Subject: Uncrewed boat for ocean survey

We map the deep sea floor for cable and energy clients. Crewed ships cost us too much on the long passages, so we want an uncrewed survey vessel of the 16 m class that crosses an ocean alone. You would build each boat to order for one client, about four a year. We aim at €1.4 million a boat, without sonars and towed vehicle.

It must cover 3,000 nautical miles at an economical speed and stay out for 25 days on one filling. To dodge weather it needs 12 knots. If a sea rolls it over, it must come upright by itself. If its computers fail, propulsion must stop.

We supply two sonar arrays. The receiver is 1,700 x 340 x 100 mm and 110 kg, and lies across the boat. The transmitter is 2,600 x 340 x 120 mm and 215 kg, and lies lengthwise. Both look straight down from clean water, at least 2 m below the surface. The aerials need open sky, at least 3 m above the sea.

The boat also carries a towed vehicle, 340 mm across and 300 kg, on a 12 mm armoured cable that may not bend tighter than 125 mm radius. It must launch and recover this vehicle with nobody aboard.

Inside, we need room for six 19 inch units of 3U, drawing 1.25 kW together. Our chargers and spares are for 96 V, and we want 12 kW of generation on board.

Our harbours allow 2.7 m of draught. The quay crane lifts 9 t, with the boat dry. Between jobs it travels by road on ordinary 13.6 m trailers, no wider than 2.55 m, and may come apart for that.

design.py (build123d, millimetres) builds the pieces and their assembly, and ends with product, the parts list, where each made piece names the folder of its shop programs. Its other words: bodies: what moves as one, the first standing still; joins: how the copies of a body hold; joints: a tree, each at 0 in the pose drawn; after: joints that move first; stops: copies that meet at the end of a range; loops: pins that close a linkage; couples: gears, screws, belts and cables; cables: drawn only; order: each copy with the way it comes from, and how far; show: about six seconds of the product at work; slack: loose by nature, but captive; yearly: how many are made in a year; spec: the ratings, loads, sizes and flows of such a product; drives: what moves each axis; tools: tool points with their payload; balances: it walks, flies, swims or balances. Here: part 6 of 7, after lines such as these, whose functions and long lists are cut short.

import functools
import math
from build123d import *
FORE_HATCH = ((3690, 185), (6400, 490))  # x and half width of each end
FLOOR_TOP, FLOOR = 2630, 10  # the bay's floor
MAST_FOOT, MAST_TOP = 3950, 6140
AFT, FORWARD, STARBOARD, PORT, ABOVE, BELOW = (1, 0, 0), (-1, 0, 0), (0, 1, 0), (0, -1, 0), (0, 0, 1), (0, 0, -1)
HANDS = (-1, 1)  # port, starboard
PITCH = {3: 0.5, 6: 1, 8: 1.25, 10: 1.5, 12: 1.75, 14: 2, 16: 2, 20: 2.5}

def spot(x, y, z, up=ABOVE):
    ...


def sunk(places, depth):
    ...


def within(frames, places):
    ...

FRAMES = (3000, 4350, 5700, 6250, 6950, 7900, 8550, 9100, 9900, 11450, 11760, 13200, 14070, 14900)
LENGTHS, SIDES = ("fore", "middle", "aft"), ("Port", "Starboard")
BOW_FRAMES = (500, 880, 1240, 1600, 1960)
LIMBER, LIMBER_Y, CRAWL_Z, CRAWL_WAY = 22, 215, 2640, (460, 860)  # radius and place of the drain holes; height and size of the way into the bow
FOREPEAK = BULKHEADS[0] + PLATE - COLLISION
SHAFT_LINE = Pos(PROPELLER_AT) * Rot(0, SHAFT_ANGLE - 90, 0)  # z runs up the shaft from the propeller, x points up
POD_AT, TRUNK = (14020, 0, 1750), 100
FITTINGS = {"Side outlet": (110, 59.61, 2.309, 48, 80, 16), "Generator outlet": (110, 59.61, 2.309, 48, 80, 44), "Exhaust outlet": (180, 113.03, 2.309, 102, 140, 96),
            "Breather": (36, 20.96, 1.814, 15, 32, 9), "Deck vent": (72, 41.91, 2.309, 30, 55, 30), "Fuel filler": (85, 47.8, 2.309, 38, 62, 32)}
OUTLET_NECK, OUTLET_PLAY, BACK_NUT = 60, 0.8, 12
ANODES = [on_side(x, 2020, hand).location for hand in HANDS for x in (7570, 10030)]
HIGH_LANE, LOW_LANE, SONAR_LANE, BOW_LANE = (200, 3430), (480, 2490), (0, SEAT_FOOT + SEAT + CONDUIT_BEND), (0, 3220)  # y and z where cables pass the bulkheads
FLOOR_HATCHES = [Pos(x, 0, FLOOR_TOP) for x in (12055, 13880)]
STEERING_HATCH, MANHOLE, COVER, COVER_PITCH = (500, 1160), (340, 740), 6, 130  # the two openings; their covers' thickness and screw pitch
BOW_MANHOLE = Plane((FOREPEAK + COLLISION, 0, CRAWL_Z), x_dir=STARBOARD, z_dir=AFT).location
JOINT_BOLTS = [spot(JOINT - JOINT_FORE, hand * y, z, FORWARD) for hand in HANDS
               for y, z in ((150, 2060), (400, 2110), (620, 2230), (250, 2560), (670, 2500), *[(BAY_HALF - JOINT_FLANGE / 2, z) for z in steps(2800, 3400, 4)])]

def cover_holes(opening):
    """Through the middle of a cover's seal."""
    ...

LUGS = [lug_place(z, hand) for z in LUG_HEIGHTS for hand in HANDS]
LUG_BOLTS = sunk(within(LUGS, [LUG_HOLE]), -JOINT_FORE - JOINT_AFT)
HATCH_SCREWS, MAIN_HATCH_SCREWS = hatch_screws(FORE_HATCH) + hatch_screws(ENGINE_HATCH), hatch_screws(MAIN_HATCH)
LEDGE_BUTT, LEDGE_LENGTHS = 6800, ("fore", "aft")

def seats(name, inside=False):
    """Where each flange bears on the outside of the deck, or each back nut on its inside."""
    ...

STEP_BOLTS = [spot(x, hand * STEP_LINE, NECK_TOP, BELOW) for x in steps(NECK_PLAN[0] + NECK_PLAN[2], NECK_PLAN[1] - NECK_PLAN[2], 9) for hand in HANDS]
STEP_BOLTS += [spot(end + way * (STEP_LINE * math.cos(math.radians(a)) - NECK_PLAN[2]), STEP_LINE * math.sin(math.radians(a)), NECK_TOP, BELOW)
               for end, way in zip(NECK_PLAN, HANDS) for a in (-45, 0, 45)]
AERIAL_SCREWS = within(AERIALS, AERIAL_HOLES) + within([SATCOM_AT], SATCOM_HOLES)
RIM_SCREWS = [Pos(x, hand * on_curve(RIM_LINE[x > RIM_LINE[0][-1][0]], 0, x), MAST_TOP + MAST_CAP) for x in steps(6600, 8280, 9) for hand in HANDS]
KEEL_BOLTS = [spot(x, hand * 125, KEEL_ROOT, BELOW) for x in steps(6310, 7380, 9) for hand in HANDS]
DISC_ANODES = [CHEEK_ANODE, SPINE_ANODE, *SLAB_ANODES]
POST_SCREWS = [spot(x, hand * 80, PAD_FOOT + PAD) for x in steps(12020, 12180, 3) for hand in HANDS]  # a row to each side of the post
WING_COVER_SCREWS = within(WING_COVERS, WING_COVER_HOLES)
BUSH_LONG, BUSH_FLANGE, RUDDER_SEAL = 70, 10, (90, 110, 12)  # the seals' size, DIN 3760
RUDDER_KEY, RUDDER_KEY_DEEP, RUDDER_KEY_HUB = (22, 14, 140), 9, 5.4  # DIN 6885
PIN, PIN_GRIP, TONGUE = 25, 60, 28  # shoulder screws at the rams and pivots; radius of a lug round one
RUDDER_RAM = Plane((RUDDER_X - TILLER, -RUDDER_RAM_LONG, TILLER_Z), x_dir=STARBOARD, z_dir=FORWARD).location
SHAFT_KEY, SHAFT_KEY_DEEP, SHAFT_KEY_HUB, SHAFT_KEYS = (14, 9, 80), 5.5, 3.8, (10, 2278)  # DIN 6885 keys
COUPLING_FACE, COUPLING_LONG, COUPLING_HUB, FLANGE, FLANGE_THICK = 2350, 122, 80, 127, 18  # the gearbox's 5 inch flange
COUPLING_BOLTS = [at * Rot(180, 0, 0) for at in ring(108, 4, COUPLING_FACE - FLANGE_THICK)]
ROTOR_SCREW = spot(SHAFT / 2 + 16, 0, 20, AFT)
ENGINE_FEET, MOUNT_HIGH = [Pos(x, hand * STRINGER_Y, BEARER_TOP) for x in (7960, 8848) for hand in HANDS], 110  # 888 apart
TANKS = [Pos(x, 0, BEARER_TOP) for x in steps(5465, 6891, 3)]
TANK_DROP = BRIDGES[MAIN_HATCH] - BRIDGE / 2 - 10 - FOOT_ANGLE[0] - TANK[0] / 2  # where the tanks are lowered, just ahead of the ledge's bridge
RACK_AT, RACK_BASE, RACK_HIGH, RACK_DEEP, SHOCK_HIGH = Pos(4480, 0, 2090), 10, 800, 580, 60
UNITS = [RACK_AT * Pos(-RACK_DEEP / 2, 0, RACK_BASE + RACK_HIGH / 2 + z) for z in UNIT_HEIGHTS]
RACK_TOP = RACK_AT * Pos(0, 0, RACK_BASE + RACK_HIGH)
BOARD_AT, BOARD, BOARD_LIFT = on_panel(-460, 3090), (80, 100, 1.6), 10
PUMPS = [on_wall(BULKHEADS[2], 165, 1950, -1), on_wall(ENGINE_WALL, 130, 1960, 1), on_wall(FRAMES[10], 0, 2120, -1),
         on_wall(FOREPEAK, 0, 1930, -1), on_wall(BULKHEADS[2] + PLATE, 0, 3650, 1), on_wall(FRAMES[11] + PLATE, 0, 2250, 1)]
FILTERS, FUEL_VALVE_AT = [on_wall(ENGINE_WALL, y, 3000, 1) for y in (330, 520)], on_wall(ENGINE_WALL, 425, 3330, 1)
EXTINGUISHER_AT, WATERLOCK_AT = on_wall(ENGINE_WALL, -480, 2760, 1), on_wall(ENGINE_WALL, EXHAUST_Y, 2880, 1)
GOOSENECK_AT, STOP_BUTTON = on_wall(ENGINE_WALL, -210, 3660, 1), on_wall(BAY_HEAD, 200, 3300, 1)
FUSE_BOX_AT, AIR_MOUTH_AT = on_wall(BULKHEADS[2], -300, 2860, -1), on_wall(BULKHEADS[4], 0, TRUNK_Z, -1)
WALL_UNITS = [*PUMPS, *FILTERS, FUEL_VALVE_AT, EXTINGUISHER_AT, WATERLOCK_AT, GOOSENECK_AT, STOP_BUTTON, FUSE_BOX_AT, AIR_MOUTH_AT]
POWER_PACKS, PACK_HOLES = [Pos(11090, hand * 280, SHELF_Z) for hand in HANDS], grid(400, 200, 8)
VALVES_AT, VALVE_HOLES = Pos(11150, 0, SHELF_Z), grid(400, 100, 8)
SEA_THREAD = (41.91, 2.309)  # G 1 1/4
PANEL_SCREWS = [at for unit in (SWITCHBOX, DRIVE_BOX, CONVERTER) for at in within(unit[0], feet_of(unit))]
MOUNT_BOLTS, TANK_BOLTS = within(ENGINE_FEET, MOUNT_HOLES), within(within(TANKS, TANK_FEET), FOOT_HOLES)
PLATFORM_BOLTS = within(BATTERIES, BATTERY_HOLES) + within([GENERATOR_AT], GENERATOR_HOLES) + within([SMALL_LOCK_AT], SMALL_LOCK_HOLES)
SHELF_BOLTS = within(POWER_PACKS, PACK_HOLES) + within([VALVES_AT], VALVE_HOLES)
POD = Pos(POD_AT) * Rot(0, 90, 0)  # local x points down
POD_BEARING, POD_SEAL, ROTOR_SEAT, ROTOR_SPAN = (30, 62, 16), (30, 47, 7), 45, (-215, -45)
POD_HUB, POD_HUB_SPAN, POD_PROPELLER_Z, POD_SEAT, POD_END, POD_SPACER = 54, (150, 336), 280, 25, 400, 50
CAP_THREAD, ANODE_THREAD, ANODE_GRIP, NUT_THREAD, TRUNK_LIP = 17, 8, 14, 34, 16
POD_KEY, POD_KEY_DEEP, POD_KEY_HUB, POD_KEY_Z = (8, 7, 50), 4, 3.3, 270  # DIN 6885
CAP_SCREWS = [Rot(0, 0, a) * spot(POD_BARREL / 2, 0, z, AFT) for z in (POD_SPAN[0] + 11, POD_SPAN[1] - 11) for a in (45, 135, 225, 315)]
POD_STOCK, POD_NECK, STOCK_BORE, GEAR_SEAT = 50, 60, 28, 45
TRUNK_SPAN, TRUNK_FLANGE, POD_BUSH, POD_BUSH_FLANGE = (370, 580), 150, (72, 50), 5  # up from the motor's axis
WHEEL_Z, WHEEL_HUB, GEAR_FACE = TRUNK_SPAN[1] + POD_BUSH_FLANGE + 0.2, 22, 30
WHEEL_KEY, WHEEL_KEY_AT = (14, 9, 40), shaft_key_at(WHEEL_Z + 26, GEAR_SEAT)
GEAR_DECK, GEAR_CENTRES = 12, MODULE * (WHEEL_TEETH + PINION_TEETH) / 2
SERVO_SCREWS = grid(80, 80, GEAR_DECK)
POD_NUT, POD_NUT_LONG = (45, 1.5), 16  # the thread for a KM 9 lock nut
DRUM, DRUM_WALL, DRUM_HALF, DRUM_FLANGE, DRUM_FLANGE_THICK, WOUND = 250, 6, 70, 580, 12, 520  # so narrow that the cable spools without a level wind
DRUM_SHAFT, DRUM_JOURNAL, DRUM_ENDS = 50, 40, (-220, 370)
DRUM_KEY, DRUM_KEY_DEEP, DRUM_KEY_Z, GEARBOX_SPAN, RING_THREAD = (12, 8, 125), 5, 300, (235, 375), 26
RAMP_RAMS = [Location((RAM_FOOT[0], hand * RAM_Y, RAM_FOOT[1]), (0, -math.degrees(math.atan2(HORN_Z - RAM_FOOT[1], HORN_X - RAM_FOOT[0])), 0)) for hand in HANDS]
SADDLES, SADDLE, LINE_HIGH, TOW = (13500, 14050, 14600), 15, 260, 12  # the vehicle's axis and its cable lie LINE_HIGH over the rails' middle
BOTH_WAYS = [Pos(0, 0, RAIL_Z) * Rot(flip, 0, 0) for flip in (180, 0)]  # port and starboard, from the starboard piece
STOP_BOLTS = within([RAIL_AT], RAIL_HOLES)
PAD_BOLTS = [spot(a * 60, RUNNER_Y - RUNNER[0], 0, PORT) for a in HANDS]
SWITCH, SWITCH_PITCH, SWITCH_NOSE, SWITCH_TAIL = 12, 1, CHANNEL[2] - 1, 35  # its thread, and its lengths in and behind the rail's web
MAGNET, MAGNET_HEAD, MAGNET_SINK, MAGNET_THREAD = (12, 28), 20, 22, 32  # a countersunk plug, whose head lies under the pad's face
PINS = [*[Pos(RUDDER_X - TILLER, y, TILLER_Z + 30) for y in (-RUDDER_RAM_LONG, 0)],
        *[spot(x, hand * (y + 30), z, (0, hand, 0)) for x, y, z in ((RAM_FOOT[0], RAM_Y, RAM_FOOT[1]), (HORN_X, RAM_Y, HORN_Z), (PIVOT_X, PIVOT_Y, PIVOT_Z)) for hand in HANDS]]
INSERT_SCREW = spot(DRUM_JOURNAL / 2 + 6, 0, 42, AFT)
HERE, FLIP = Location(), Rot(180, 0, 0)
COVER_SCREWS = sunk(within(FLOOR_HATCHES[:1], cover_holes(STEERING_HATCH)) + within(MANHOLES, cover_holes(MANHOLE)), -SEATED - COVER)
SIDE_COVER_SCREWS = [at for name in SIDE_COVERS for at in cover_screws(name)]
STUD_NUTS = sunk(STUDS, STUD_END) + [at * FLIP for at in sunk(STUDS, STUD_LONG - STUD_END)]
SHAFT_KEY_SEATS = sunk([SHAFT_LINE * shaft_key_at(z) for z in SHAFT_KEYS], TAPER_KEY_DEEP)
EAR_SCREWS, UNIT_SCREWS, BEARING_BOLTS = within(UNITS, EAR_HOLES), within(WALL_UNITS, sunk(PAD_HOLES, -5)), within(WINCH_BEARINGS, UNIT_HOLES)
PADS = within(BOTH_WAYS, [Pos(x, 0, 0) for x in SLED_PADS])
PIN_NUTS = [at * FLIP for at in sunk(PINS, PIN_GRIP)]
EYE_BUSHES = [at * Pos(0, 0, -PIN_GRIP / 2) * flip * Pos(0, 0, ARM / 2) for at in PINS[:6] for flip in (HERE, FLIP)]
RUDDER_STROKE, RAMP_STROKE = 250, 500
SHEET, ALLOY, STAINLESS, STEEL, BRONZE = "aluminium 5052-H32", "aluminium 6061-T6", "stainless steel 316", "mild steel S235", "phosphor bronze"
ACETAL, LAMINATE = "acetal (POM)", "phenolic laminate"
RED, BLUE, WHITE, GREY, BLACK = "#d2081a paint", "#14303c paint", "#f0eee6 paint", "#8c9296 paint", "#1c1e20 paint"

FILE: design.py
def both_sides(kind, lengths=LENGTHS, sides=SIDES):
    return ", ".join(f"{side} {length} {kind}" for length in lengths for side in sides)


BOTTOM, DECK, LEDGES, STERN_HULL = both_sides("hull"), both_sides("deck"), both_sides("ledge", LEDGE_LENGTHS), both_sides("hull", ["stern"])
# The hull and the deck are too long for the paint booth, and are painted by hand on the slip
MADE = [
    (SHEET, RED, DECK), (SHEET, BLUE, f"{BOTTOM}, {STERN_HULL}"), (SHEET, "aluminium", LEDGES),
    (SHEET, RED, "Port quarter, Starboard quarter, Fore hatch, Main hatch, Engine hatch, Port mast skin, Starboard mast skin, Bay liner, Bay wall, Transom, Joint bulkhead, Stern bulkhead, Fore floor, "
                 "Aft floor, Floor cover, Steering cover, Lifting eye, Sled saddle, Last saddle"),
    (ALLOY, RED, "Stem bar, Port bracket leg, Starboard bracket leg, Bracket barrel, Eye block, Cage tube"),
    (SHEET, BLUE, "Port strut skin, Starboard strut skin, Port gondola skin, Starboard gondola skin, Gondola sole, Upper wing skin, Lower wing skin, Wing tip, "
                  "Post skin, Post back, Port blade skin, Starboard blade skin, Foot rib, Head rib, Gondola cover, Nose cover, Strut cover, Wing cover, Gondola ledge, Nose ledge, Strut ledge"),
    (ALLOY, BLUE, "Cutwater, Keel seat, Rudder pad, Stern tube, Standpipe, Heel plate, Pod trunk, Post head, Keel web, Keel flange, Keel cheek, Root doubler, Keel spine, Bracket palm, Wing ledge"),
    (SHEET, BLACK, "Mast neck, Mast step"),
    (ALLOY, BLACK, "Seam lug"),
    (SHEET, "aluminium", ", ".join([f"Frame {k + 1}" for k in range(len(FRAMES))] + [f"Bow frame {k + 1}" for k in range(len(BOW_FRAMES))]) + ", Collision bulkhead, Fore bulkhead, Tank bulkhead, Engine bulkhead, Aft bulkhead, Side stringer, "
     "Bottom stringer, Keel frame, Pod girder, Eye knee, Neck web, Fore hatch beam, Middle hatch beam, Aft hatch beam, Eye web, Aft eye web, Cap rim, Mast flange, Mast web 1, Mast web 2, Mast web 3, Mast baffle, "
     "Lower mast rib, Upper mast rib, Aerial shelf, Strut rib, Gondola rib, Wing rib, Tube brace, Middle rib, Tank shell, Tank end, Tank baffle, Tank side, "
     "Platform, Rack base, Rack top, Power panel, Board hood, Mounting pad, Pump shelf, Gear deck, Winch base, Winch cheek, Drum flange, Pivot lug, Pivot bracket, Sled head"),
    (ALLOY, "aluminium", "Air duct, Transit sleeve, Small sleeve, Keel conduit, Conduit riser, Array carrier, Post foot, Rudder tube, Rudder stock, Tiller hub, Tiller, Sensor bracket, Ram anchor, Rack bearer, "
     "Tank bearer, Engine bearer, Tank foot, Rack post, Drum shaft, Drum core, Ramp rail, Ramp beam, Lift beam, Ram horn, Ram lug, Sled runner"),
    (ALLOY, WHITE, "Pod nose, Pod tail"),
    (STAINLESS, RED, "Propeller shaft, Tail cone"),
    (STAINLESS, "stainless steel", "Coupling, End washer, Pod barrel, Pod stock, Pod shaft, Pinion washer, Seal sleeve"),
    (BRONZE, "bronze", "Main propeller, Pod propeller, Pod spacer, Pod nut, Steering wheel"),
    ("alloy steel 42CrMo4", "blackened steel", "Steering pinion"),
    (STEEL, GREY, "Core ballast, Port ballast, Starboard ballast"),
    (ACETAL, "white plastic", "Rudder bush, Head bush, Heel bush, Pod bush, Pivot bush, Bell mouth, Sled pad, Rail stop, Stud sleeve, Slide strip, Tow trumpet"),
    (LAMINATE, RED, "Mast cap"),
    (LAMINATE, "brown plastic", "Core liner, Side liner"),
    ("rubber EPDM", "black rubber", "Mast seal, Cap seal, Cover seal, Steering seal"),
    ("FR4", "green", "Safety board"),
]
FASTENERS = {
    "ISO10642 M8x25": "Hatch screw", "ISO10642 M8x30": "Main hatch screw", "ISO10642 M6x16": "Side cover screw, Wing screw", "ISO10642 M6x20": "Rim screw", "ISO10642 M6x25": "Cap screw",
    "ISO4017 M8x20": "Cover screw", "ISO4017 M10x30": "Winch bolt", "ISO4017 M10x35": "Coupling bolt", "ISO4017 M12x25": "Joint bolt", "ISO4017 M12x30": "Mount bolt, Starter bolt, Rack bolt, Hub bolt",
    "ISO4017 M12x35": "Tank bolt", "ISO4017 M12x40": "Step bolt, Stop bolt", "ISO4017 M14x35": "Bearing bolt", "ISO4017 M16x40": "End bolt", "ISO4017 M20x60": "Lug bolt",
    "ISO4762 M3x6": "Board screw", "ISO4762 M6x12": "Ear screw, Hood screw, Aerial screw", "ISO4762 M6x16": "Panel screw, Pinion screw, Fan screw", "ISO4762 M6x20": "Anode screw",
    "ISO4762 M8x16": "Unit screw, Motion screw", "ISO4762 M8x20": "Damper screw", "ISO4762 M8x25": "Gear screw, Bracket screw", "ISO4762 M8x35": "Mouth screw, Strip screw, Trumpet screw", "ISO4762 M10x20": "Platform bolt",
    "ISO4762 M10x25": "Shelf bolt", "ISO4762 M10x30": "Disc screw, Base screw", "ISO4762 M10x50": "Pad bolt", "ISO4762 M12x70": "Heel screw", "ISO4762 M12x110": "Receiver screw", "ISO4762 M12x130": "Transmitter screw",
    "ISO4762 M16x80": "Cone screw, Post screw", "ISO4032 M16": "Mount nut", "ISO4035 M16": "Jack nut", "ISO7040 M20": "Ballast nut, Pin nut", "ROD M20x400": "Ballast stud",
}


def thread(male, d, at, length, pitch=None):
    """From a place, down its axis."""
    return {"male": male, "d": d, "pitch": pitch or PITCH[d], "from": list(at.position), "to": list((at * Pos(0, 0, -length)).position)}


def unit(name, material, finish, grams, *threads):
    return {"bought": name, "material": material, "finish": finish, "grams": grams, **({"threads": list(threads)} if threads else {})}


def key_unit(size):
    return unit("parallel key DIN 6885 A %d x %d x %d, A4" % size, STAINLESS, "stainless steel", round(math.prod(size) * 0.0076))


def set_screw_unit(m, length):
    return unit(f"set screw ISO 4029 M{m}x{length}, A4", STAINLESS, "stainless steel", round(m * m * length / 180, 1), thread(True, m, HERE, length))


def fitting_units(name, what, size, grams, nut_grams):
    d, pitch = FITTINGS[name][1:3]
    return {name: unit(f"{what} {size}, A4", STAINLESS, "stainless steel", grams, thread(True, d, HERE, OUTLET_NECK, pitch)),
            f"{name} nut": unit(f"back nut {size}, A4", STAINLESS, "stainless steel", nut_grams, thread(False, d, Pos(0, 0, BACK_NUT), BACK_NUT, pitch))}


def seal_unit(shaft, outside, width):
    return unit(f"rotary shaft seal {shaft} x {outside} x {width}, FKM, stainless spring", "rubber FKM", "black rubber", round(outside * width / 18))


ENGINE = "marine diesel motor 110 kW, 2800 rpm, with 1.5:1 reversing gearbox, shaft brake and water-cooled exhaust with high riser and siphon break"
FACE_SEAL = "dripless face seal for a 45 mm shaft, with water feed"
SERVO = "servo gearmotor 96 V 400 W, 40:1, with brake and absolute encoder"
WINCH_MOTOR = "servo gearmotor 96 V 3 kW, 100:1, hollow shaft 40, with CAN drive, brake and encoder"
POD_MOTOR = "frameless permanent-magnet motor 170 x 170, 96 V 8 kW, with Hall sensors"
SLIP_RING = "slip ring, 8 ways, IP68"
UCF = "flanged bearing unit UCF208, stainless, shaft 40, bolts 102 apart"
POD_BALL = "ball bearing 6206-2RS, 30 x 62 x 16"
RAM = "hydraulic cylinder 50/30, stroke %d, 160 bar, stainless, with lock valves"
RAMP_RAM = RAM % RAMP_STROKE + " and position transducer"
BOUGHT = {
    "Keel bolt": unit("countersunk screw ISO 10642 M20x70, A4-80", STAINLESS, BLUE, 200, thread(True, 20, Pos(0, 0, -10.2), 59.8)),
    "Pin": unit("shoulder screw ISO 7379 25 x 60, M20, A4", STAINLESS, "stainless steel", 410, thread(True, 20, Pos(0, 0, -PIN_GRIP), 27)),
    "Tiller screw": set_screw_unit(12, 30), "Rotor screw": set_screw_unit(8, 16), "Insert screw": set_screw_unit(6, 6),
    "Eye bush": unit("flanged plain bush 25 x 28 x 16, fibre-filled polymer for sea water, 80 MPa", "PA6-GF30", "black plastic", 4),
    "Bonded seal": unit("bonded seal M16, 16.7 x 24 x 1.5, stainless and nitrile", STAINLESS, "stainless steel", 2.2),
    **{name: unit("soft rubber sealing strip 25 x 6, 40 Shore A, cut to length", "rubber EPDM", "black rubber", grams) for name, grams in (("Fore gasket", 1430), ("Main gasket", 1800), ("Engine gasket", 1000))},
    "Grommet": unit("rubber grommet for a 60 mm hole, 60 x 40, 5 mm panel", "rubber EPDM", "black rubber", 25),
    "Hose clip": unit("hose clip 90 to 110, A4", STAINLESS, "stainless steel", 30),
    "Standoff": unit("hexagon standoff M3 x 10", "brass C360", "nickel", 2, thread(True, 3, HERE, 6), thread(False, 3, Pos(0, 0, BOARD_LIFT), 7)),
    "Lock nut": unit("lock nut KM 9, M45 x 1.5, self-locking", STAINLESS, "stainless steel", 120, thread(False, POD_NUT[0], Pos(0, 0, 10), 10, POD_NUT[1])),
    "Rudder key": key_unit(RUDDER_KEY), "Shaft key": key_unit(SHAFT_KEY), "Pod key": key_unit(POD_KEY), "Wheel key": key_unit(WHEEL_KEY), "Drum key": key_unit(DRUM_KEY),
    "Rudder seal": seal_unit(*RUDDER_SEAL), "Trunk seal": seal_unit(POD_STOCK, POD_BUSH[0], 8), "Pod seal": seal_unit(*POD_SEAL),
    "O-ring": {"bought": "ORING 165x3", "material": "rubber NBR"},
    "Outer ring": unit(POD_BALL, "bearing steel 100Cr6", "steel", 130), "Inner ring": unit(POD_BALL, "bearing steel 100Cr6", "steel", 70),
    "Bearing housing": unit(UCF, STAINLESS, "stainless steel", 1570), "Bearing insert": unit(UCF, STAINLESS, "stainless steel", 330, thread(False, 6, INSERT_SCREW, 6)),
    "Cutless bearing": unit("water-lubricated rubber bearing 45 x 60 x 180", "rubber NBR", "black rubber", 420),
    "Chock": unit("pourable epoxy chocking resin", "resin", "orange plastic", 170),
    "Seal bellows": unit(FACE_SEAL, "rubber NBR", "black rubber", 900), "Seal rotor": unit(FACE_SEAL, STAINLESS, "stainless steel", 800, thread(False, 8, ROTOR_SCREW, 16)),
    "Anode": unit("weld-on anode, aluminium alloy, 1.8 kg", ALLOY, "#1e2a30 paint", 1800),
    "Disc anode": unit("bolt-on disc anode 110, aluminium alloy", ALLOY, "aluminium", 660),
    "Pod anode": unit("pod anode, aluminium alloy", ALLOY, "aluminium", 330),
    **fitting_units("Side outlet", "skin fitting with non-return flap and reducing hose tail", "G 2", 1100, 260), **fitting_units("Generator outlet", "skin fitting with non-return flap", "G 2", 1000, 260),
    **fitting_units("Exhaust outlet", "skin fitting with non-return flap", "G 4", 2000, 640), **fitting_units("Breather", "breather with float valve", "G 1/2", 100, 50),
    **fitting_units("Deck vent", "deck vent with float valve", "G 1 1/4", 650, 115), **fitting_units("Fuel filler", "deck filler with sealed cap", "G 1 1/2", 750, 140),
    "Transit": unit("cable transit seal 150, seven ways, self-clamping", "rubber EPDM", "blue rubber", 1400),
    **{name: unit("cable transit seal 70, three ways, self-clamping", "rubber EPDM", "blue rubber", 320) for name in ("Keel transit", "Mast transit", "Bow transit")},
    "Pod transit": unit("cable transit seal 40, one way, self-clamping", "rubber EPDM", "blue rubber", 60),
    "Stop button": unit("emergency stop button in its box, two break contacts, IP69", "PA6", "red plastic", 260),
    "Float head": unit("weld-on air pipe head with float valve, DN 300", ALLOY, "aluminium", 9500),
    "Intake damper": unit("fire and weather damper DN 300, 24 V 8 W, spring-closed", ALLOY, "aluminium", 6500),
    "Blower": unit("blower 24 V 200 W, 1200 m3/h at 250 Pa, with spring-closed damper, DN 300", ALLOY, "aluminium", 10000),
    "Duct bend": unit("push-fit duct bend 90 degrees, DN 300, with lip seal", ALLOY, "aluminium", 1300), "Air mouth": unit("guarded duct inlet DN 300, with wall bracket", ALLOY, "aluminium", 1900),
    "Fan": unit("fan 24 V 60 W, 170 mm", "PBT-GF30", "black plastic", 900),
    "Position aerial": unit("satellite positioning aerial, surface mount", "ASA", "white plastic", 500),
    "Satcom aerial": unit("flat-panel satellite aerial, fed over its cable", "ASA", "white plastic", 6500),
    "Receive array": unit("multibeam sonar receive array", "TPU", BLUE, 110000), "Transmit array": unit("multibeam sonar transmit array", "TPU", BLUE, 215000),
    "Motion sensor": unit("motion sensor, subsea housing", "titanium grade 2", "titanium", 2400),
    "Rudder sensor": unit("absolute magnetic angle sensor M20, 24 V", STAINLESS, "stainless steel", 300, thread(True, 20, HERE, 22)),
    "Sensor magnet": unit("angle sensor's magnet, stud M12", STAINLESS, "stainless steel", 80, thread(True, 12, HERE, 20)),
    "Rudder ram barrel": unit(RAM % RUDDER_STROKE, STAINLESS, "stainless steel", 4600), "Rudder ram rod": unit(RAM % RUDDER_STROKE, STAINLESS, "chrome", 3300),
    "Ramp ram barrel": unit(RAMP_RAM, STAINLESS, "stainless steel", 6700), "Ramp ram rod": unit(RAMP_RAM, STAINLESS, "chrome", 4700),
    "Power pack": unit("hydraulic power pack 96 V 2 kW, 9 l/min, relief at 100 bar", ALLOY, BLACK, 24000), "Valve block": unit("hydraulic valve block, with 4/3 valves and a 50 bar relief for the ramp, 24 V, with CAN control", ALLOY, GREY, 16000),
    "Engine": unit(ENGINE, "cast iron", "#1f4f9c paint", 586000),

    "Gearbox flange": unit(ENGINE, "steel C45", "steel", 4000, *[thread(False, 10, at, 20) for at in sunk(COUPLING_BOLTS, FLANGE_THICK)]),
    "Engine mount": unit("flexible engine mount with slotted base, levelling stud M16", STEEL, "zinc steel", 1900, thread(True, 16, Pos(0, 0, MOUNT_HIGH + 50), 75)),
    "Generator": unit("diesel generator 96 V 12 kW, water-cooled, in its capsule, with CAN control, run input and siphon break", STEEL, WHITE, 230000),
    "Battery": unit("lithium iron phosphate battery 96 V 10 kWh, with protection, thermistors and fuse", STEEL, "#2c5a8c paint", 115000),
    "Starter battery": unit("starter battery 12 V 140 Ah, sealed, in its box with fuse and isolator", "PP", "black plastic", 44000),
    "Tank head": unit("weld-in tank head with filling spout, roll-over vent, CAN level gauge and pick-up", ALLOY, "aluminium", 1700),
    "Shock mount": unit("rubber shock mount 70 x 60, M12", "rubber NR", "black rubber", 450, thread(True, 12, HERE, 25), thread(False, 12, Pos(0, 0, SHOCK_HIGH), 24)),
    "Sonar processor": unit("sonar processor, 19 inch 3U, 24 V 300 W", STEEL, GREY, 17000), "Computer": unit("marine computer, 19 inch 3U, 24 V 150 W", STEEL, BLACK, 13000),
    "Radio unit": unit("modems, receivers and network switch, 19 inch 3U, 24 V 200 W", STEEL, GREY, 11000),
    "Fuse box": unit("DC distribution box 24 V 60 A, two diode-coupled feeds, seven fused outlets", ALLOY, GREY, 2800),
    "Switchbox": unit("DC switchbox 96 V 300 A and 24 V 120 A, with fuses and contactor", STEEL, GREY, 28000),
    "Pod inverter": unit("motor inverter 96 V 150 A, cooled through its base", ALLOY, BLACK, 6500), "Servo drive": unit("servo drive 96 V 15 A, with brake output", ALLOY, BLACK, 4000),
    "Converter": unit("DC converter 96 V to 24 V 60 A", ALLOY, "#2c5a8c paint", 3200),
    "Bilge pump": unit("bilge pump 24 V 80 W, with level switch", "ABS", "red plastic", 1700), "Fuel filter": unit("fuel filter and water trap", ALLOY, WHITE, 2700),
    "Suction pump": unit("self-priming diaphragm bilge pump 24 V 80 W, 3 m lift, with air-tube level switch", "PP", "black plastic", 2600), "Strum": unit("bilge strainer for a 19 mm hose", "PP", "black plastic", 90),
    "Extinguisher": unit("automatic fire extinguisher 6 kg, with pressure switch", STEEL, "red paint", 11000), "Waterlock": unit("exhaust waterlock, 102 mm", "HDPE", "black plastic", 7500),
    "Gooseneck": unit("exhaust gooseneck, 102 mm", "HDPE", "black plastic", 2600), "Generator waterlock": unit("exhaust waterlock, 50 mm", "HDPE", "black plastic", 1100),
    "Fuel valve": unit("motorised selector valve for three tanks, with returns, 24 V 10 W, spring-closed", ALLOY, "aluminium", 1900),
    "Seacock": unit("seacock with strainer, G 1 1/4", "PA6-GF30", "black plastic", 1600, thread(False, SEA_THREAD[0], Pos(0, 0, 32), 32, SEA_THREAD[1])),
    "Pod stator": unit(POD_MOTOR, "electrical steel M270-35A", "copper", 17500),
    "Pod rotor": unit(POD_MOTOR, "electrical steel M270-35A", "steel", 9800),
    "Steering servo": unit(SERVO, ALLOY, BLACK, 8200, *[thread(False, 8, at, 18) for at in sunk(SERVO_SCREWS, GEAR_DECK)]),
    "Servo shaft": unit(SERVO, "steel C45", "steel", 400, thread(False, 6, Pos(0, 0, GEAR_FACE - 0.5), 17)),
    "Winch gearmotor": unit(WINCH_MOTOR, "cast iron", GREY, 56000), "Winch hub": unit(WINCH_MOTOR, STAINLESS, "stainless steel", 2800),
    "Slip ring": unit(SLIP_RING, STAINLESS, "stainless steel", 4200), "Slip ring rotor": unit(SLIP_RING, STAINLESS, "stainless steel", 700, thread(True, 12, Pos(0, 0, DRUM_ENDS[0] + 18), 18)),
    "Tow cable": unit("armoured tow cable 12 mm, 150 m", "TPU", "yellow plastic", 47000), "Cable stopper": unit("potted stopper for a 12 mm tow cable", "TPU", "yellow plastic", 400),
    "Sled switch": unit("magnetic proximity switch M12 x 1, 24 V, IP68, with lock nut", STAINLESS, "stainless steel", 30, thread(True, SWITCH, HERE, SWITCH_NOSE, SWITCH_PITCH)),
    "Sled magnet": unit("switch magnet N42, sealed in a countersunk stainless plug M12 x 28", STAINLESS, "stainless steel", 27, thread(True, MAGNET[0], HERE, MAGNET[1])),
    "Ramp buffer": unit("rubber buffer 50 x 50, stud M10", "rubber EPDM", "black rubber", 140, thread(True, 10, HERE, FLOOR)),
}
PIECES = {**{name: {"folder": name.lower().replace(" ", "_"), "material": material, "finish": finish} for material, finish, names in MADE for name in names.split(", ")},
          **{name: {"bought": standard, "material": STAINLESS, "finish": "stainless steel"} for standard, names in FASTENERS.items() for name in names.split(", ")}, **BOUGHT}
PIECES["Hatch screw"]["finish"] = PIECES["Main hatch screw"]["finish"] = PIECES["Rim screw"]["finish"] = RED
PIECES["Side cover screw"]["finish"] = PIECES["Wing screw"]["finish"] = BLUE
PIECES["Pod shaft"]["threads"] = [thread(True, 20, Pos(0, 0, POD_HUB_SPAN[1] + 30), 26)]
PIECES["Pod nut"]["threads"] = [thread(False, 20, spot(0, 0, POD_HUB_SPAN[1], BELOW), NUT_THREAD)]


# ---------------------------------------------------------------- joins and order of assembly
def copies(text):
    """The text "Tiller, Pin:3-5, Anode:2" stands for Tiller-1, Pin-3, Pin-4, Pin-5 and Anode-2."""
    names = []
    for item in text.split(", "):
        name, _, span = item.partition(":")
        first, _, last = (span or "1").partition("-")
        names += [f"{name}-{k}" for k in range(int(first), int(last or first) + 1)]
    return names


def joined(how, *pairs):
    """Each copy on the left of a pair is joined to each on its right."""
    return [[a, b, how] for left, right in pairs for a in copies(left) for b in copies(right)]


def paired(how, left, right):
    return [[a, b, how] for a, b in zip(copies(left), copies(right))]


def frames(*numbers):
    return ", ".join(f"Frame {k}" for k in numbers)


def put(text, *moves):
    """A step; its moves lead from the place outward."""
    names = ["@" + text[1:]] if text[0] == "@" else copies(text)
    return {"put": names, **({"path": [[round(v, 3) for v in move] for move in moves]} if moves else {})}


def along(at, distance):
    return Plane(at).z_dir * distance


def seat(name, places, travel, *then, first=1):
    """Steps that bring each copy in along its own axis."""
    ways = {}
    for k, at in enumerate(places, first):
        ways.setdefault(tuple(round(v, 3) for v in along(at, travel)), []).append(f"{name}:{k}")
    return [put(", ".join(names), way, *then) for way, names in ways.items()]


def led(name, places, travel, *stops, first=1):
    """Steps that bring each copy in through a hatch. From its place it goes out along its own axis, then to each stop, such as ("x", 4600), and up."""
    steps_ = []
    for k, at in enumerate(places, first):
        moves = [along(at, travel)]
        for axis, value in (*stops, ("z", MAST_FOOT + 1000)):
            here = sum(moves, at.position)
            moves.append(Vector(*[value - now if name_ == axis else 0 for name_, now in zip("xyz", here)]))
        steps_.append(put(f"{name}:{k}", *[move for move in moves if move.length > 1]))
    return steps_


def hang(name, at, *stops, copy=1):
    """A unit on its pad, and its two screws."""
    k = 2 * WALL_UNITS.index(at)
    return led(name, [at], 20, *stops, first=copy) + led("Unit screw", UNIT_SCREWS[k:k + 2], 40, ("z", at.position.Z + 80), *stops, first=k + 1)


def group(name, *moves, steps_):
    return [{"group": name, "steps": steps_}, put("@" + name, *moves)]


def x_(d):
    return d, 0, 0


def y_(d):
    return 0, d, 0


def z_(d):
    return 0, 0, d


SKELETON = "Collision bulkhead, Fore bulkhead, Tank bulkhead, Engine bulkhead, Aft bulkhead, Joint bulkhead, " + frames(*range(1, 12))
BOW = ", ".join(f"Bow frame {k + 1}" for k in range(len(BOW_FRAMES)))
HATCH_BEAMS, MAST_SKINS = "Fore hatch beam, Middle hatch beam, Aft hatch beam", "Port mast skin, Starboard mast skin"
LIFT = z_(2400)  # out through a hatch
# The frames and bulkheads under each length of skin
RIBS = {"fore": f"{BOW}, Collision bulkhead, Fore bulkhead, " + frames(1, 2), "middle": "Tank bulkhead, Engine bulkhead, Keel frame, " + frames(*range(3, 8)),
        "aft": "Aft bulkhead, Joint bulkhead, " + frames(*range(8, 12))}


def bottom(*lengths):
    return both_sides("hull", lengths)


def deck(*lengths):
    return both_sides("deck", lengths)


def seams(side, k):
    """Of one side's plates: to one another, and to its side stringer and its ledge."""
    hull, top, ledge = [both_sides(kind, lengths, [side]).split(", ") for kind, lengths in (("hull", LENGTHS), ("deck", LENGTHS), ("ledge", LEDGE_LENGTHS))]
    return [*zip(hull, hull[1:]), *zip(top, top[1:]), *zip(hull, top), (", ".join(hull), f"Side stringer:{k}, Bottom stringer:{k}"), (ledge[0], ", ".join([*top[:2], ledge[1]])), (ledge[1], ", ".join(top[1:])),
            (hull[1], f"Standpipe:{k}, Anode:{2 * k - 1}"), (hull[2], f"Anode:{2 * k}"), (top[2], f"Eye web:{k}, Aft eye web:{k}")]


JOINS = [
    # MIG welds
    *joined("weld", *[(RIBS[length], f"{bottom(length)}, {deck(length)}") for length in LENGTHS], *seams("Port", 1), *seams("Starboard", 2),
            *[both_sides(kind, [length]).split(", ") for kind, lengths in (("hull", (*LENGTHS, "stern")), ("deck", LENGTHS[::2]), ("ledge", LEDGE_LENGTHS)) for length in lengths],
            (SKELETON, "Side stringer:1-2"), (bottom("fore"), "Cutwater"), (bottom("middle"), "Keel seat"), (bottom("aft"), "Rudder pad, Stern tube, Bracket palm"),
            ("Bottom stringer:1-2", "Fore bulkhead, Tank bulkhead, Engine bulkhead, Aft bulkhead"), ("Keel seat", "Engine bulkhead, Keel frame, Keel conduit, " + frames(4, 5)), ("Rudder pad", "Rudder tube"),
            ("Keel conduit", "Conduit riser, Frame 4"), ("Conduit riser", "Tank bulkhead, Frame 3"), ("Tank bulkhead", both_sides("ledge", ["fore"])), ("Engine bulkhead", both_sides("ledge", ["aft"])),
            ("Tank bulkhead", "Transit sleeve:1-2"), ("Engine bulkhead", "Transit sleeve:3-4"), ("Aft bulkhead", "Transit sleeve:5-6"), ("Stern bulkhead", "Transit sleeve:7-8"),
            ("Fore floor", "Transit sleeve:9"), ("Aft floor", "Transit sleeve:10"), ("Collision bulkhead", "Small sleeve:1"), ("Mast flange", "Small sleeve:2"), ("Upper mast rib", "Small sleeve:3, Float head:1-2"),
            ("Port bracket leg, Starboard bracket leg", "Bracket barrel, Bracket palm"), ("Bracket palm", "Frame 10"), ("Stern tube", "Frame 9"), ("Stem bar", f"Cutwater, {deck('fore')}"), (deck("aft"), "Bay liner"),
            ("Bottom stringer:1-2", frames(*range(2, 10))), ("Eye knee", f"Lifting eye, Frame 1, {deck('fore')}"),
            ("Lifting eye", f"Collision bulkhead, {deck('fore')}"), ("Bay liner", "Eye block:1-2, Eye web:1-2, Aft eye web:1-2, Fore floor, Joint bulkhead, Mounting pad:13"), ("Fore floor", "Joint bulkhead"),
            ("Rack bearer:1-2", "Fore bulkhead, Tank bulkhead, Frame 2"), ("Tank bearer:1-2", "Tank bulkhead, Engine bulkhead, Keel frame, " + frames(3, 4, 5)),
            ("Engine bearer:1-2", "Engine bulkhead, Aft bulkhead, Platform, " + frames(6, 7, 8, 9)), ("Aft bulkhead", "Power panel, Pump shelf, Mounting pad:15"), ("Pump shelf", "Frame 10"),
            ("Tank bulkhead", "Mounting pad, Mounting pad:5, Mounting pad:14"), ("Engine bulkhead", "Mounting pad:2, Mounting pad:7-12"), ("Frame 11", "Mounting pad:3, Ram anchor"), ("Joint bulkhead", "Ram anchor, Mounting pad:16"),
            ("Collision bulkhead", "Mounting pad:4"), ("Frame 12", "Mounting pad:6"), ("Bay wall:1-2", "Stern bulkhead, Transom"), ("Stern bulkhead", "Seam lug:1-6"),
            ("Stern bulkhead, Transom, " + frames(12, 13, 14), f"{STERN_HULL}, Port quarter, Starboard quarter"),
            ("Port stern hull", "Port quarter, Pod trunk, Seam lug:3, Seam lug:5"), ("Starboard stern hull", "Starboard quarter, Pod trunk, Seam lug:4, Seam lug:6"),
            ("Pod trunk", "Frame 13"), ("Pod girder", f"{STERN_HULL}, {frames(13, 14)}"), ("Port quarter", "Seam lug:1, Bay wall:1"), ("Starboard quarter", "Seam lug:2, Bay wall:2"), ("Aft floor", "Bay wall:1-2, Stern bulkhead, Transom, Pivot bracket:1-4, Ram lug:1-2"),
            ("Mast neck, Neck web", "Main hatch, Mast step"), ("Mast neck", "Neck web"), (HATCH_BEAMS, "Main hatch, Mast neck"), ("Mast web 1, Mast web 2, Mast web 3", f"Mast flange, {MAST_SKINS}"), ("Mast baffle", f"Aerial shelf, {MAST_SKINS}"),
            (MAST_SKINS, "Mast flange, Lower mast rib, Upper mast rib, Aerial shelf, Cap rim"), ("Port mast skin", "Starboard mast skin"),
            ("Air duct:1-2", "Mast flange"), ("Keel flange", "Keel web:1-2, Root doubler:1-2, Port strut skin, Starboard strut skin"),
            ("Keel cheek:1-2", "Keel flange, Keel web:1-2, Keel spine, Gondola rib, Upper wing skin"), ("Port strut skin", "Starboard strut skin, Strut ledge"), ("Port gondola skin", "Starboard gondola skin, Gondola ledge, Nose ledge"),
            ("Port gondola skin, Starboard gondola skin", "Upper wing skin, Gondola sole"), ("Gondola sole", "Gondola rib, Heel plate"),
            ("Wing rib:1-2, Wing tip:1-2", "Array carrier, Upper wing skin, Lower wing skin"), ("Upper wing skin", "Lower wing skin, Wing ledge:1-4"),
            ("Foot rib, Middle rib, Head rib", "Port blade skin, Starboard blade skin"), ("Foot rib, Middle rib", "Rudder stock"), ("Port blade skin", "Starboard blade skin"), ("Tiller", "Tiller hub"),
            ("Post skin:1", "Post skin:2"), ("Post skin:1-2", "Post back, Post foot, Post head"), ("Post back", "Post foot, Post head"), ("Tube brace", "Rudder tube, Joint bulkhead"),
            ("Strut rib:1", "Keel cheek:1, Port strut skin"), ("Strut rib:2", "Keel cheek:2, Starboard strut skin"),
            ("Rack post:1-4", "Rack base, Rack top"), ("Pod barrel", "Pod stock"), ("Winch base", "Winch cheek:1-2"), ("Drum flange:1-2", "Drum shaft, Drum core"),
            ("Ramp rail:1-2", "Ramp beam:1-2, Lift beam:1-2"), ("Lift beam:1-2", "Ram horn:1-2"), ("Sled runner:1-2, Cage tube:1-4", "Sled saddle:1-2, Last saddle, Sled head"),
            *[pair for k in (1, 2, 3) for pair in ((f"Tank shell:{k}, Tank side:{k}", f"Tank end:{2 * k - 1}-{2 * k}, Tank baffle:{k}"), (f"Tank shell:{k}", f"Tank side:{k}, Tank head:{k}"),
                                                   (f"Tank end:{2 * k}", f"Tank foot:{4 * k - 3}-{4 * k - 2}"), (f"Tank end:{2 * k - 1}", f"Tank foot:{4 * k - 1}-{4 * k}"))]),
    *paired("weld", "Pivot lug:1-2", "Ramp rail:1-2"),
    *paired("weld", "Eye block:1-2, Root doubler:1-2", "Lifting eye:2-3, Keel cheek:1-2"), *paired("glue", "Air duct:1-2", "Float head:1-2"),
    *joined("glue", ("Pod barrel", "Pod stator"), ("Pod shaft", "Pod rotor"), ("Rudder stock", "Seal sleeve"), ("Chock:1", "Bracket barrel, Cutless bearing:1"), ("Chock:2", "Stern tube, Cutless bearing:2")),
    # The bolts carry these three joints; their faces are only bedded in sealant, which a wire cuts
    *joined("glue", ("Joint bulkhead", "Stern bulkhead"), ("Keel seat", "Keel flange"), ("Rudder pad", "Post head")),
    # Strong thread locker; every other screw is set with a medium one, which also seals the holes that go through
    *joined("glue", ("Cone screw, End bolt", "Propeller shaft"), ("Pod nut", "Pod shaft")),
    # Transits are swollen by their own bolts, and the bellows is clipped
    *joined("press", ("Rudder tube", "Rudder bush, Head bush, Rudder seal:1-2"), ("Heel plate", "Heel bush"), ("Pod trunk", "Pod bush:1-2, Trunk seal:1-2"), ("Pod tail", "Pod seal:1-2"),
            ("Pod nose", "Outer ring"), ("Pod shaft", "Inner ring:1-2"), ("Stern tube", "Seal bellows"), ("Conduit riser", "Keel transit"), ("Pod stock", "Pod transit"), ("Blower", "Duct bend"),
            *[(name, f"Eye bush:{2 * k + 1}-{2 * k + 2}") for k, name in enumerate(("Ram anchor", "Tiller", "Ram lug:1", "Ram lug:2", "Ram horn:1", "Ram horn:2"))]),
    *paired("press", "Pivot lug:1-2, Small sleeve:1-3, Transit sleeve:1-10", "Pivot bush:1-2, Bow transit, Mast transit:1-2, Transit:1-10"),
    *joined("clamp", ("Hose clip", "Seal bellows")),
    *joined("rests", ("Strum", "Starboard middle hull")),
]


def tank_steps(k):
    """Its side and baffle are welded while its ends are still open. It drops through the main hatch and slides to its place."""
    slide = [z_(20), x_(TANK_DROP - TANKS[k - 1].position.X)]
    return group(f"tank {k}", *slide, LIFT, steps_=[put(f"Tank shell:{k}"), put(f"Tank baffle:{k}", y_(-1100)), put(f"Tank side:{k}", y_(-100)), put(f"Tank end:{2 * k - 1}", x_(-100)), put(f"Tank end:{2 * k}", x_(100)),
                                                    put(f"Tank head:{k}", z_(1400)), put(f"Tank foot:{4 * k - 3}-{4 * k - 2}", x_(100)), put(f"Tank foot:{4 * k - 1}-{4 * k}", x_(-100))])


def bow_steps(name):
    """Swung edgewise, it passes the crawl way and the fore hatch."""
    half = MANHOLE[0] / 2 + 45
    return {**put(name, x_(20), y_(half), x_(FORE_HATCH[0][0] + 35 - BOW_MANHOLE.position.X), LIFT), "turn": {"at": (BOW_MANHOLE * Pos(-half, 0, 0)).position, "axis": BELOW, "angle": 90}}


POD_STEPS = [
    put("Pod barrel"), put("Pod stock", z_(100)), put("Pod transit", z_(-60), x_(200)), put("Pod stator, Pod rotor", x_(-400)), put("Pod shaft", x_(450)),
    put("Inner ring:1, Outer ring:1", x_(-150)), put("Inner ring:2, Outer ring:2", x_(360)),
    *group("nose", x_(-100), steps_=[put("Pod nose"), {**put("O-ring:1"), "in_place": "opened"}]),
    *group("tail", x_(360), steps_=[put("Pod tail"), put("Pod seal:1", x_(40)), put("Pod seal:2", x_(40)), {**put("O-ring:2"), "in_place": "opened"}]),
    *seat("Cap screw", within([POD], CAP_SCREWS), 60), put("Pod anode", z_(-60)), put("Anode screw:1-2", z_(-60)), put("Pod spacer", x_(260)), put("Pod key", z_(-40)), put("Pod propeller", x_(240)), put("Pod nut", x_(60))]
STERN_HOLE, STEERING_HOLE = [("x", at.position.X) for at in FLOOR_HATCHES[::-1]]
TO_MANHOLE = (x_(FLOOR_HATCHES[1].position.X - POD_AT[0]), z_(1400))
STERN_STEPS = [
    put("Stern bulkhead"), put("Transit sleeve:7-8", x_(100)), put("Port stern hull", z_(-800)), put("Starboard stern hull", z_(-800)), put(frames(12, 13, 14) + ", Transom", z_(1400)), put("Pod trunk, Pod girder, Mounting pad:6", z_(1400)), put("Port quarter", y_(-500)), put("Starboard quarter", y_(500)),
    *seat("Seam lug", LUGS, 150), put("Bay wall:1-2", z_(1100)), *group("aft floor", z_(1100), steps_=[put("Aft floor"), put("Pivot bracket:1-4, Ram lug:1-2, Transit sleeve:10", z_(100))]),
    *seat("Eye bush", EYE_BUSHES[4:8], 30, z_(1100), first=5),
    *hang("Bilge pump", PUMPS[5], ("z", 2520), STERN_HOLE, copy=5), *[put(name, z_(100), *TO_MANHOLE) for name in ("Trunk seal:1", "Trunk seal:2", "Pod bush:2")], put("Pod bush:1", z_(-150)),
    *group("pod", z_(-800), steps_=POD_STEPS),
    *group("steering gear", z_(90), x_(-80), y_(-175), z_(1400), steps_=[put("Gear deck"), put("Steering servo, Servo shaft", z_(-150)), put("Gear screw:5-8", z_(100)), put("Steering pinion", z_(100)),
                                                                        put("Pinion washer", z_(100)), put("Pinion screw", z_(100))]),
    put("Gear screw:1-4", z_(120), *TO_MANHOLE), put("Wheel key", x_(15), z_(100), *TO_MANHOLE), put("Steering wheel", z_(100), *TO_MANHOLE), put("Lock nut", z_(100), *TO_MANHOLE),
    put("Transit:10", z_(1100)), put("Ramp buffer:1-2", z_(1100))]
KEEL_STEPS = [
    put("Keel flange"), put("Keel web:1-2", z_(-100)), put("Keel cheek:1", y_(-200)), put("Keel cheek:2", y_(200)), put("Root doubler:1", y_(-200)), put("Root doubler:2", y_(200)),
    put("Keel spine", z_(-100)), put("Gondola rib", x_(100)),
    *group("wing", z_(-300), steps_=[put("Array carrier"), put("Wing rib:1-2", z_(200)), *group("wing top", z_(200), steps_=[put("Upper wing skin"), put("Wing ledge:1-4", z_(-100))]),
                                     put("Lower wing skin", z_(-200)), put("Wing tip:1", y_(100)), put("Wing tip:2", y_(-100))]),
    *group("core", z_(400), steps_=[put("Core ballast"), put("Core liner:1", y_(-100)), put("Core liner:2", y_(100))]), put("Side liner:1", y_(-1000)), put("Side liner:2", y_(1000)),
    put("Stud sleeve:1-5", y_(-450)), put("Port ballast", y_(-1000)), put("Starboard ballast", y_(1000)), put("Ballast stud:1-5", y_(-450)), *seat("Ballast nut", STUD_NUTS, 100),
    *group("port gondola", y_(-1100), steps_=[put("Port gondola skin"), put("Gondola ledge, Nose ledge", y_(400))]), put("Starboard gondola skin", y_(1100)),
    *group("sole", z_(-150), steps_=[put("Gondola sole"), put("Heel plate", z_(100))]), put("Strut rib:1", y_(-300)), put("Strut rib:2", y_(300)),
    *group("port strut", y_(-300), steps_=[put("Port strut skin"), put("Strut ledge", y_(200))]), put("Starboard strut skin", y_(300)),
    *seat("Disc anode", DISC_ANODES, 400), *seat("Disc screw", DISC_ANODES, 400), put("Gondola cover, Nose cover, Strut cover", y_(-1100)), *seat("Side cover screw", SIDE_COVER_SCREWS, 40),
    put("Wing cover:1-2", z_(100)), *seat("Wing screw", WING_COVER_SCREWS, 40),
    put("Heel bush", z_(200)), put("Grommet", z_(-250)), put("Receive array, Transmit array, Motion sensor", z_(-250)), put("Receiver screw:1-4, Transmitter screw:1-4, Motion screw:1-2", z_(-200))]
WINCH_STEPS = [
    put("Winch base"), put("Winch cheek:1-2", z_(100)),
    *group("drum", z_(500), steps_=[put("Drum shaft"), put("Drum flange:1", y_(-200)), put("Drum core", y_(750)), put("Drum flange:2", y_(350)), {**put("Tow cable"), "in_place": "wound"}]),
    put("Bearing housing:1, Bearing insert:1", y_(-250)), put("Bearing housing:2, Bearing insert:2", y_(280)), *seat("Bearing bolt", BEARING_BOLTS, 300), put("Drum key, Insert screw:1-2", z_(300)),
    put("Winch gearmotor, Winch hub", y_(250)), put("Hub bolt", y_(100)), put("Slip ring, Slip ring rotor", y_(-150)), put("Winch bolt:1-4", z_(35), y_(250)), put("Winch bolt:5-6", z_(35), y_(-150))]
RAMP_STEPS = [
    put("Ramp rail:1"), put("Ramp beam:1-2, Lift beam:1-2", z_(-100)), put("Ramp rail:2", z_(150)), put("Ram horn:1", y_(-100)), put("Ram horn:2", y_(100)), put("Pivot lug:1-2", z_(-100)),
    put("Pivot bush:1", y_(-100)), put("Pivot bush:2", y_(100)), *seat("Eye bush", EYE_BUSHES[8:], 30, z_(400), first=9), put("Rail stop:1, Rail stop:3", x_(-1000)),
    *group("sled", x_(2900), steps_=[put("Sled runner:1"), put("Sled saddle:1-2, Last saddle, Sled head", y_(100)), put("Sled runner:2", y_(100)), put("Cage tube:1-4", x_(2000)), put("Slide strip:1-2", x_(2000)),
                                     put("Strip screw:1-2", x_(-100)), put("Tow trumpet", x_(100)), put("Trumpet screw:1-6", x_(-100)), put("Sled pad:1-2", y_(-100)), put("Sled pad:3-4", y_(100)), *seat("Pad bolt", within(PADS, PAD_BOLTS), 70, z_(-100)),
                                     put("Sled magnet:1-2", y_(100)), put("Bell mouth", x_(80), z_(400)), put("Mouth screw:1-4", x_(-100))]),
    put("Rail stop:2, Rail stop:4", x_(300)), *seat("Stop bolt", within(BOTH_WAYS, STOP_BOLTS), 100, z_(300)), put("Sled switch", y_(15), z_(400)), put("Cable stopper", x_(135), z_(400)),
    *group("winch", z_(500), steps_=WINCH_STEPS), put("Base screw:1-4", z_(-35), y_(60), z_(-200)), put("Base screw:5-8", z_(-35), y_(-60), z_(-200))]
# The mast's skins are joined first. Each plate then goes in from the wide foot, and is welded all round while the shell below it is still empty; the flange, with the ducts, closes it.
MAST_STEPS = [
    put("Port mast skin"), put("Starboard mast skin", y_(500)), put("Cap rim", z_(-2300)), put("Aerial shelf", z_(-2300)), put("Mast baffle", z_(-2300)),
    *group("upper rib", z_(-2300), steps_=[put("Upper mast rib"), put("Float head:1-2, Small sleeve:3", z_(100))]), put("Lower mast rib", z_(-900)), put("Mast web 1, Mast web 2, Mast web 3", z_(-400)),
    *group("mast foot", z_(-1700), steps_=[put("Mast flange"), put("Air duct:1-2, Small sleeve:2", z_(100))]), put("Mast transit:2", z_(900)),
    put("Position aerial:1-2, Satcom aerial", z_(300)), put(f"Aerial screw:1-{len(AERIAL_SCREWS)}", z_(300)), put("Cap seal", z_(100)), put("Mast cap", z_(100)),
    put(f"Rim screw:1-{len(RIM_SCREWS)}", z_(100)), put("Mast transit:1, Intake damper, Blower", z_(-150)), put("Damper screw:1-8", z_(-300))]
AFT_COVER, JOINT_SIDE = len(COVER_SCREWS) - len(cover_holes(MANHOLE)), len(JOINT_BOLTS) // 2
OUT_OF_BOW = (("z", CRAWL_Z), ("y", 0), ("x", 3900))
ORDER = [
    # The welding comes first: skeleton, hull, deck and bay. Only the bare rack, which is too wide for its hatch, goes in before the deck.
    put("Side stringer:1"), put(SKELETON.replace(", Frame 2,", ","), y_(2000)), put("Conduit riser", x_(-950), LIFT), put("Keel conduit", x_(270), LIFT), put("Frame 2, Keel frame", y_(2000)),
    put("Side stringer:2", y_(400)), put("Bottom stringer:1-2", z_(-400)), *[put(name, z_(-1100)) for name in BOTTOM.split(", ")], put("Cutwater", x_(-100)),
    put("Keel seat, Rudder pad, Bracket palm, Standpipe:1-2", z_(-300)), put("Stern tube", along(SHAFT_LINE, -1000)), put("Port bracket leg, Starboard bracket leg", z_(-500)), put("Bracket barrel", z_(-200)), *seat("Anode", ANODES, 100),
    put(f"{BOW}, Rudder tube, Rack bearer:1-2, Tank bearer:1-2, Engine bearer:1-2, Lifting eye, Power panel, Pump shelf, Mounting pad:1-2, Mounting pad:4-5", LIFT),
    put("Mounting pad:3, Mounting pad:11, Mounting pad:14-15, Platform, Ram anchor, Tube brace, Shock mount:1-4", LIFT), put("Mounting pad:7-8, Mounting pad:10, Mounting pad:16", LIFT), put("Mounting pad:9, Mounting pad:12", LIFT),
    put("Transit sleeve:1-6", x_(100), LIFT), put("Small sleeve:1", x_(200), LIFT), put("Eye knee", LIFT),
    *group("rack", LIFT, steps_=[put("Rack base"), put("Rack post:1-4", z_(100)), put("Rack top", z_(100))]), put("Rack bolt:1-4", LIFT),
    *group("deck", z_(1500), steps_=[put("Port fore deck"), *[put(name, z_(100)) for name in DECK.split(", ")[1:]], *[put(name, z_(-1500)) for name in LEDGES.split(", ")],
                                     *[step for name in FITTINGS for step in seat(name, seats(name), 150) + seat(f"{name} nut", seats(name, True), OUTLET_NECK, z_(-1500))]]),
    put("Stem bar", x_(-400)), put("Eye web:1, Aft eye web:1", y_(250), z_(1000)), put("Eye web:2, Aft eye web:2", y_(-250), z_(1000)), put("Bay liner", z_(1200)), put("Fore floor", z_(1200)),
    put("Eye block:1-2, Mounting pad:13, Transit sleeve:9", z_(600)), put("Lifting eye:2-3", z_(500)),
    # The bow and the rack room, through the fore hatch
    *hang("Bilge pump", PUMPS[3], *OUT_OF_BOW, copy=4), *led("Bow transit", [spot(FOREPEAK, *BOW_LANE, AFT)], 100, *OUT_OF_BOW), bow_steps("Cover seal:2"), bow_steps("Floor cover:2"),
    *led("Cover screw", COVER_SCREWS[AFT_COVER:], 60, *OUT_OF_BOW, first=AFT_COVER + 1), *hang("Bilge pump", PUMPS[0]),
    *[put(name, x_(-460), z_(RACK_TOP.position.Z + 110 - at.position.Z), x_(900), z_(1200)) for name, at in zip(("Sonar processor:1", "Sonar processor:2", "Computer:1", "Computer:2", "Computer:3", "Radio unit"), UNITS)],
    *led("Ear screw", EAR_SCREWS, 100, ("y", 0)), put("Fan", LIFT), put("Fan screw:1-4", LIFT), put("Keel transit", LIFT), *hang("Fuse box", FUSE_BOX_AT, ("z", 3250), ("x", 4950), ("y", -100)),
    # The shaft line. Its bearings are poured in once the shaft turns freely in them, and the engine is jacked into line with it.
    put("Cutless bearing:2", along(SHAFT_LINE, -300), z_(-400)), put("Cutless bearing:1", along(SHAFT_LINE, -300)),
    *group("face seal", along(SHAFT_LINE, 70), LIFT, steps_=[put("Seal bellows, Seal rotor"), put("Hose clip", along(SHAFT_LINE, -60))]),
    put("Propeller shaft", along(SHAFT_LINE, -2400)), {**put("Chock:1-2"), "in_place": "poured"}, put("Rotor screw", along(SHAFT_KEY_SEATS[0], 30), LIFT),
    put("Shaft key:1", along(SHAFT_KEY_SEATS[0], 30), y_(-400)), put("Shaft key:2", along(SHAFT_KEY_SEATS[0], 30), LIFT), put("Main propeller", along(SHAFT_LINE, -180), z_(-400)),
    put("Tail cone", along(SHAFT_LINE, -150), z_(-400)), put("Cone screw", along(SHAFT_LINE, -250)), put("Coupling", along(SHAFT_LINE, 126), LIFT), put("End washer", along(SHAFT_LINE, 60), LIFT), put("End bolt", along(SHAFT_LINE, 80), LIFT),
    *group("engine", along(SHAFT_LINE, 8), z_(400), x_(-564), LIFT, steps_=[put("Engine, Gearbox flange"), put("Jack nut:1-4", z_(-50)), put("Engine mount:1-4", z_(-120)), put("Mount nut:1-4", z_(60))]),
    put("Mount bolt:1-2, Mount bolt:5-6", z_(40), y_(-110), x_(-250), LIFT), put("Mount bolt:3-4, Mount bolt:7-8", z_(40), y_(110), x_(-250), LIFT),
    put("Coupling bolt:1-2", along(SHAFT_LINE, -45), y_(60), LIFT), put("Coupling bolt:3-4", along(SHAFT_LINE, -45), y_(-60), LIFT),
    # The tanks and the engine room, through the main and the engine hatch
    *[step for k in (1, 2, 3) for step in tank_steps(k)], *led("Tank bolt", TANK_BOLTS, 1480, ("x", 6000)),
    put("Strum", z_(1750), x_(100), LIFT), *hang("Suction pump", PUMPS[4], ("x", 5250)), put("Transit:1-2", x_(-60), LIFT), put("Transit:3-4", x_(80), LIFT), put("Transit:5-6", x_(-650), LIFT), put("Seacock:1-2, Starter battery", LIFT), put("Starter bolt:1-4", LIFT),
    *hang("Bilge pump", PUMPS[1], copy=2), *hang("Waterlock", WATERLOCK_AT), *hang("Extinguisher", EXTINGUISHER_AT, ("y", -400)), *hang("Fuel filter", FILTERS[1], ("y", 400), copy=2),
    *hang("Fuel filter", FILTERS[0]), *hang("Fuel valve", FUEL_VALVE_AT), *hang("Gooseneck", GOOSENECK_AT),
    put("Generator waterlock", z_(20), x_(-200), y_(60), LIFT), put("Generator", z_(20), x_(-460), LIFT), put("Battery:1-2", LIFT), put("Platform bolt:1-8", LIFT),
    *led("Platform bolt", PLATFORM_BOLTS[8:], 750, ("x", 10000), first=9),
    put("Switchbox, Pod inverter, Servo drive, Converter:1-2, Standoff:1-4", x_(-550), LIFT), put(f"Panel screw:1-{len(PANEL_SCREWS)}, Safety board", x_(-550), LIFT), put("Board screw:1-4", x_(-550), LIFT),
    put("Board hood", x_(-550), LIFT), put("Hood screw:1-2", x_(-550), LIFT), *hang("Air mouth", AIR_MOUTH_AT, ("x", 10150)),
    # The steering room, through the bay's floor; the stern section and the rudder
    *led("Power pack", POWER_PACKS, 60, STEERING_HOLE), *led("Valve block", [VALVES_AT], 150, STEERING_HOLE), *led("Shelf bolt", SHELF_BOLTS, 270, STEERING_HOLE),
    *hang("Bilge pump", PUMPS[2], ("z", 2400), STEERING_HOLE, copy=3), *group("stern", x_(600), steps_=STERN_STEPS),
    *led("Joint bolt", JOINT_BOLTS[:JOINT_SIDE], 110, ("y", -450)), *led("Joint bolt", JOINT_BOLTS[JOINT_SIDE:], 110, ("y", 450), first=JOINT_SIDE + 1),
    *[step for k, z in enumerate((2590, 2590, 2450, 2450)) for step in led("Lug bolt", [LUG_BOLTS[k]], 100, ("z", z), ("y", 0), STEERING_HOLE, first=k + 1)],
    *[step for k, hand in enumerate(HANDS, 4) for step in led("Lug bolt", [LUG_BOLTS[k]], 100, ("z", 2200), ("y", hand * 300), ("z", 2450), ("y", 0), STEERING_HOLE, first=k + 1)],
    put("Transit:7-8", x_(-160), LIFT), put("Rudder bush", z_(-200)),
    *group("post", z_(-100), steps_=[put("Post back"), put("Post foot, Post head", x_(-100)), put("Post skin:1", y_(-100)), put("Post skin:2", y_(100))]),
    put(f"Bonded seal:1-{len(POST_SCREWS)}", LIFT), put(f"Post screw:1-{len(POST_SCREWS)}", LIFT),
    *group("rudder", z_(-2450), steps_=[put("Rudder stock"), put("Foot rib", z_(-200)), put("Middle rib", z_(1500)), put("Head rib", z_(600)), put("Port blade skin", y_(-200)), put("Starboard blade skin", y_(200))]),
    *[put(name, z_(290), x_(-150), LIFT) for name in ("Rudder seal:1", "Rudder seal:2", "Head bush", "Seal sleeve")], put("Rudder key", x_(20), z_(165), x_(-150), LIFT),
    *group("tiller", z_(165), x_(-150), LIFT, steps_=[put("Tiller hub"), put("Tiller", x_(-100)), *seat("Eye bush", EYE_BUSHES[2:4], 30, first=3)]), put("Tiller screw", y_(60), LIFT), put("Sensor magnet", z_(40), x_(-100), LIFT),
    *group("sensor", x_(-150), LIFT, steps_=[put("Sensor bracket"), put("Rudder sensor", z_(60))]), put("Bracket screw:1-2", x_(-150), LIFT),

    *seat("Eye bush", EYE_BUSHES[:2], 30, y_(300), LIFT), put("Rudder ram barrel, Rudder ram rod", y_(0.1), x_(-100), y_(300), LIFT), put("Pin:1", z_(100), y_(300), LIFT), put("Pin:2", LIFT), put("Pin nut:1-2", z_(-40), x_(-120), y_(150), LIFT),
    put("Transit:9, Steering seal, Cover seal:1", z_(1200)), put("Steering cover, Floor cover:1", z_(1200)), put(f"Cover screw:1-{AFT_COVER}", z_(1200)), *hang("Stop button", STOP_BUTTON),
    # The keel, the launch gear, the hatches and the mast
    *group("keel", z_(-300), steps_=KEEL_STEPS), put(f"Keel bolt:1-{len(KEEL_BOLTS)}", z_(-150)), put("Heel screw:1-3", z_(-150)), *group("ramp", z_(1200), steps_=RAMP_STEPS),
    *[put(f"Ramp ram barrel:{k}, Ramp ram rod:{k}", z_(1200)) for k in (1, 2)], *seat("Pin", PINS[2:], 120, z_(1200), first=3), *seat("Pin nut", PIN_NUTS[2:], 30, z_(1200), first=3),
    put("Fore gasket, Main gasket, Engine gasket", z_(200)), put("Fore hatch", z_(200)),
    *group("main hatch", z_(500), steps_=[put("Main hatch"), put("Mast neck", z_(200)), put("Neck web", z_(200)), put(HATCH_BEAMS, z_(-200)), put("Mast step", z_(100)), put("Mast seal", z_(100)),
                                          *group("mast", z_(400), steps_=MAST_STEPS), put(f"Step bolt:1-{len(STEP_BOLTS)}", z_(-400))]),
    put("Duct bend", z_(-60), x_(1100), LIFT), put("Engine hatch", z_(200)), *seat("Hatch screw", HATCH_SCREWS, 35), *seat("Main hatch screw", MAIN_HATCH_SCREWS, 40),
]

RAM_AXIS = [Plane(at).x_dir for at in (RUDDER_RAM, *RAMP_RAMS)]
LINE_PER_DEGREE = math.radians(1) * (WOUND + TOW) / 2
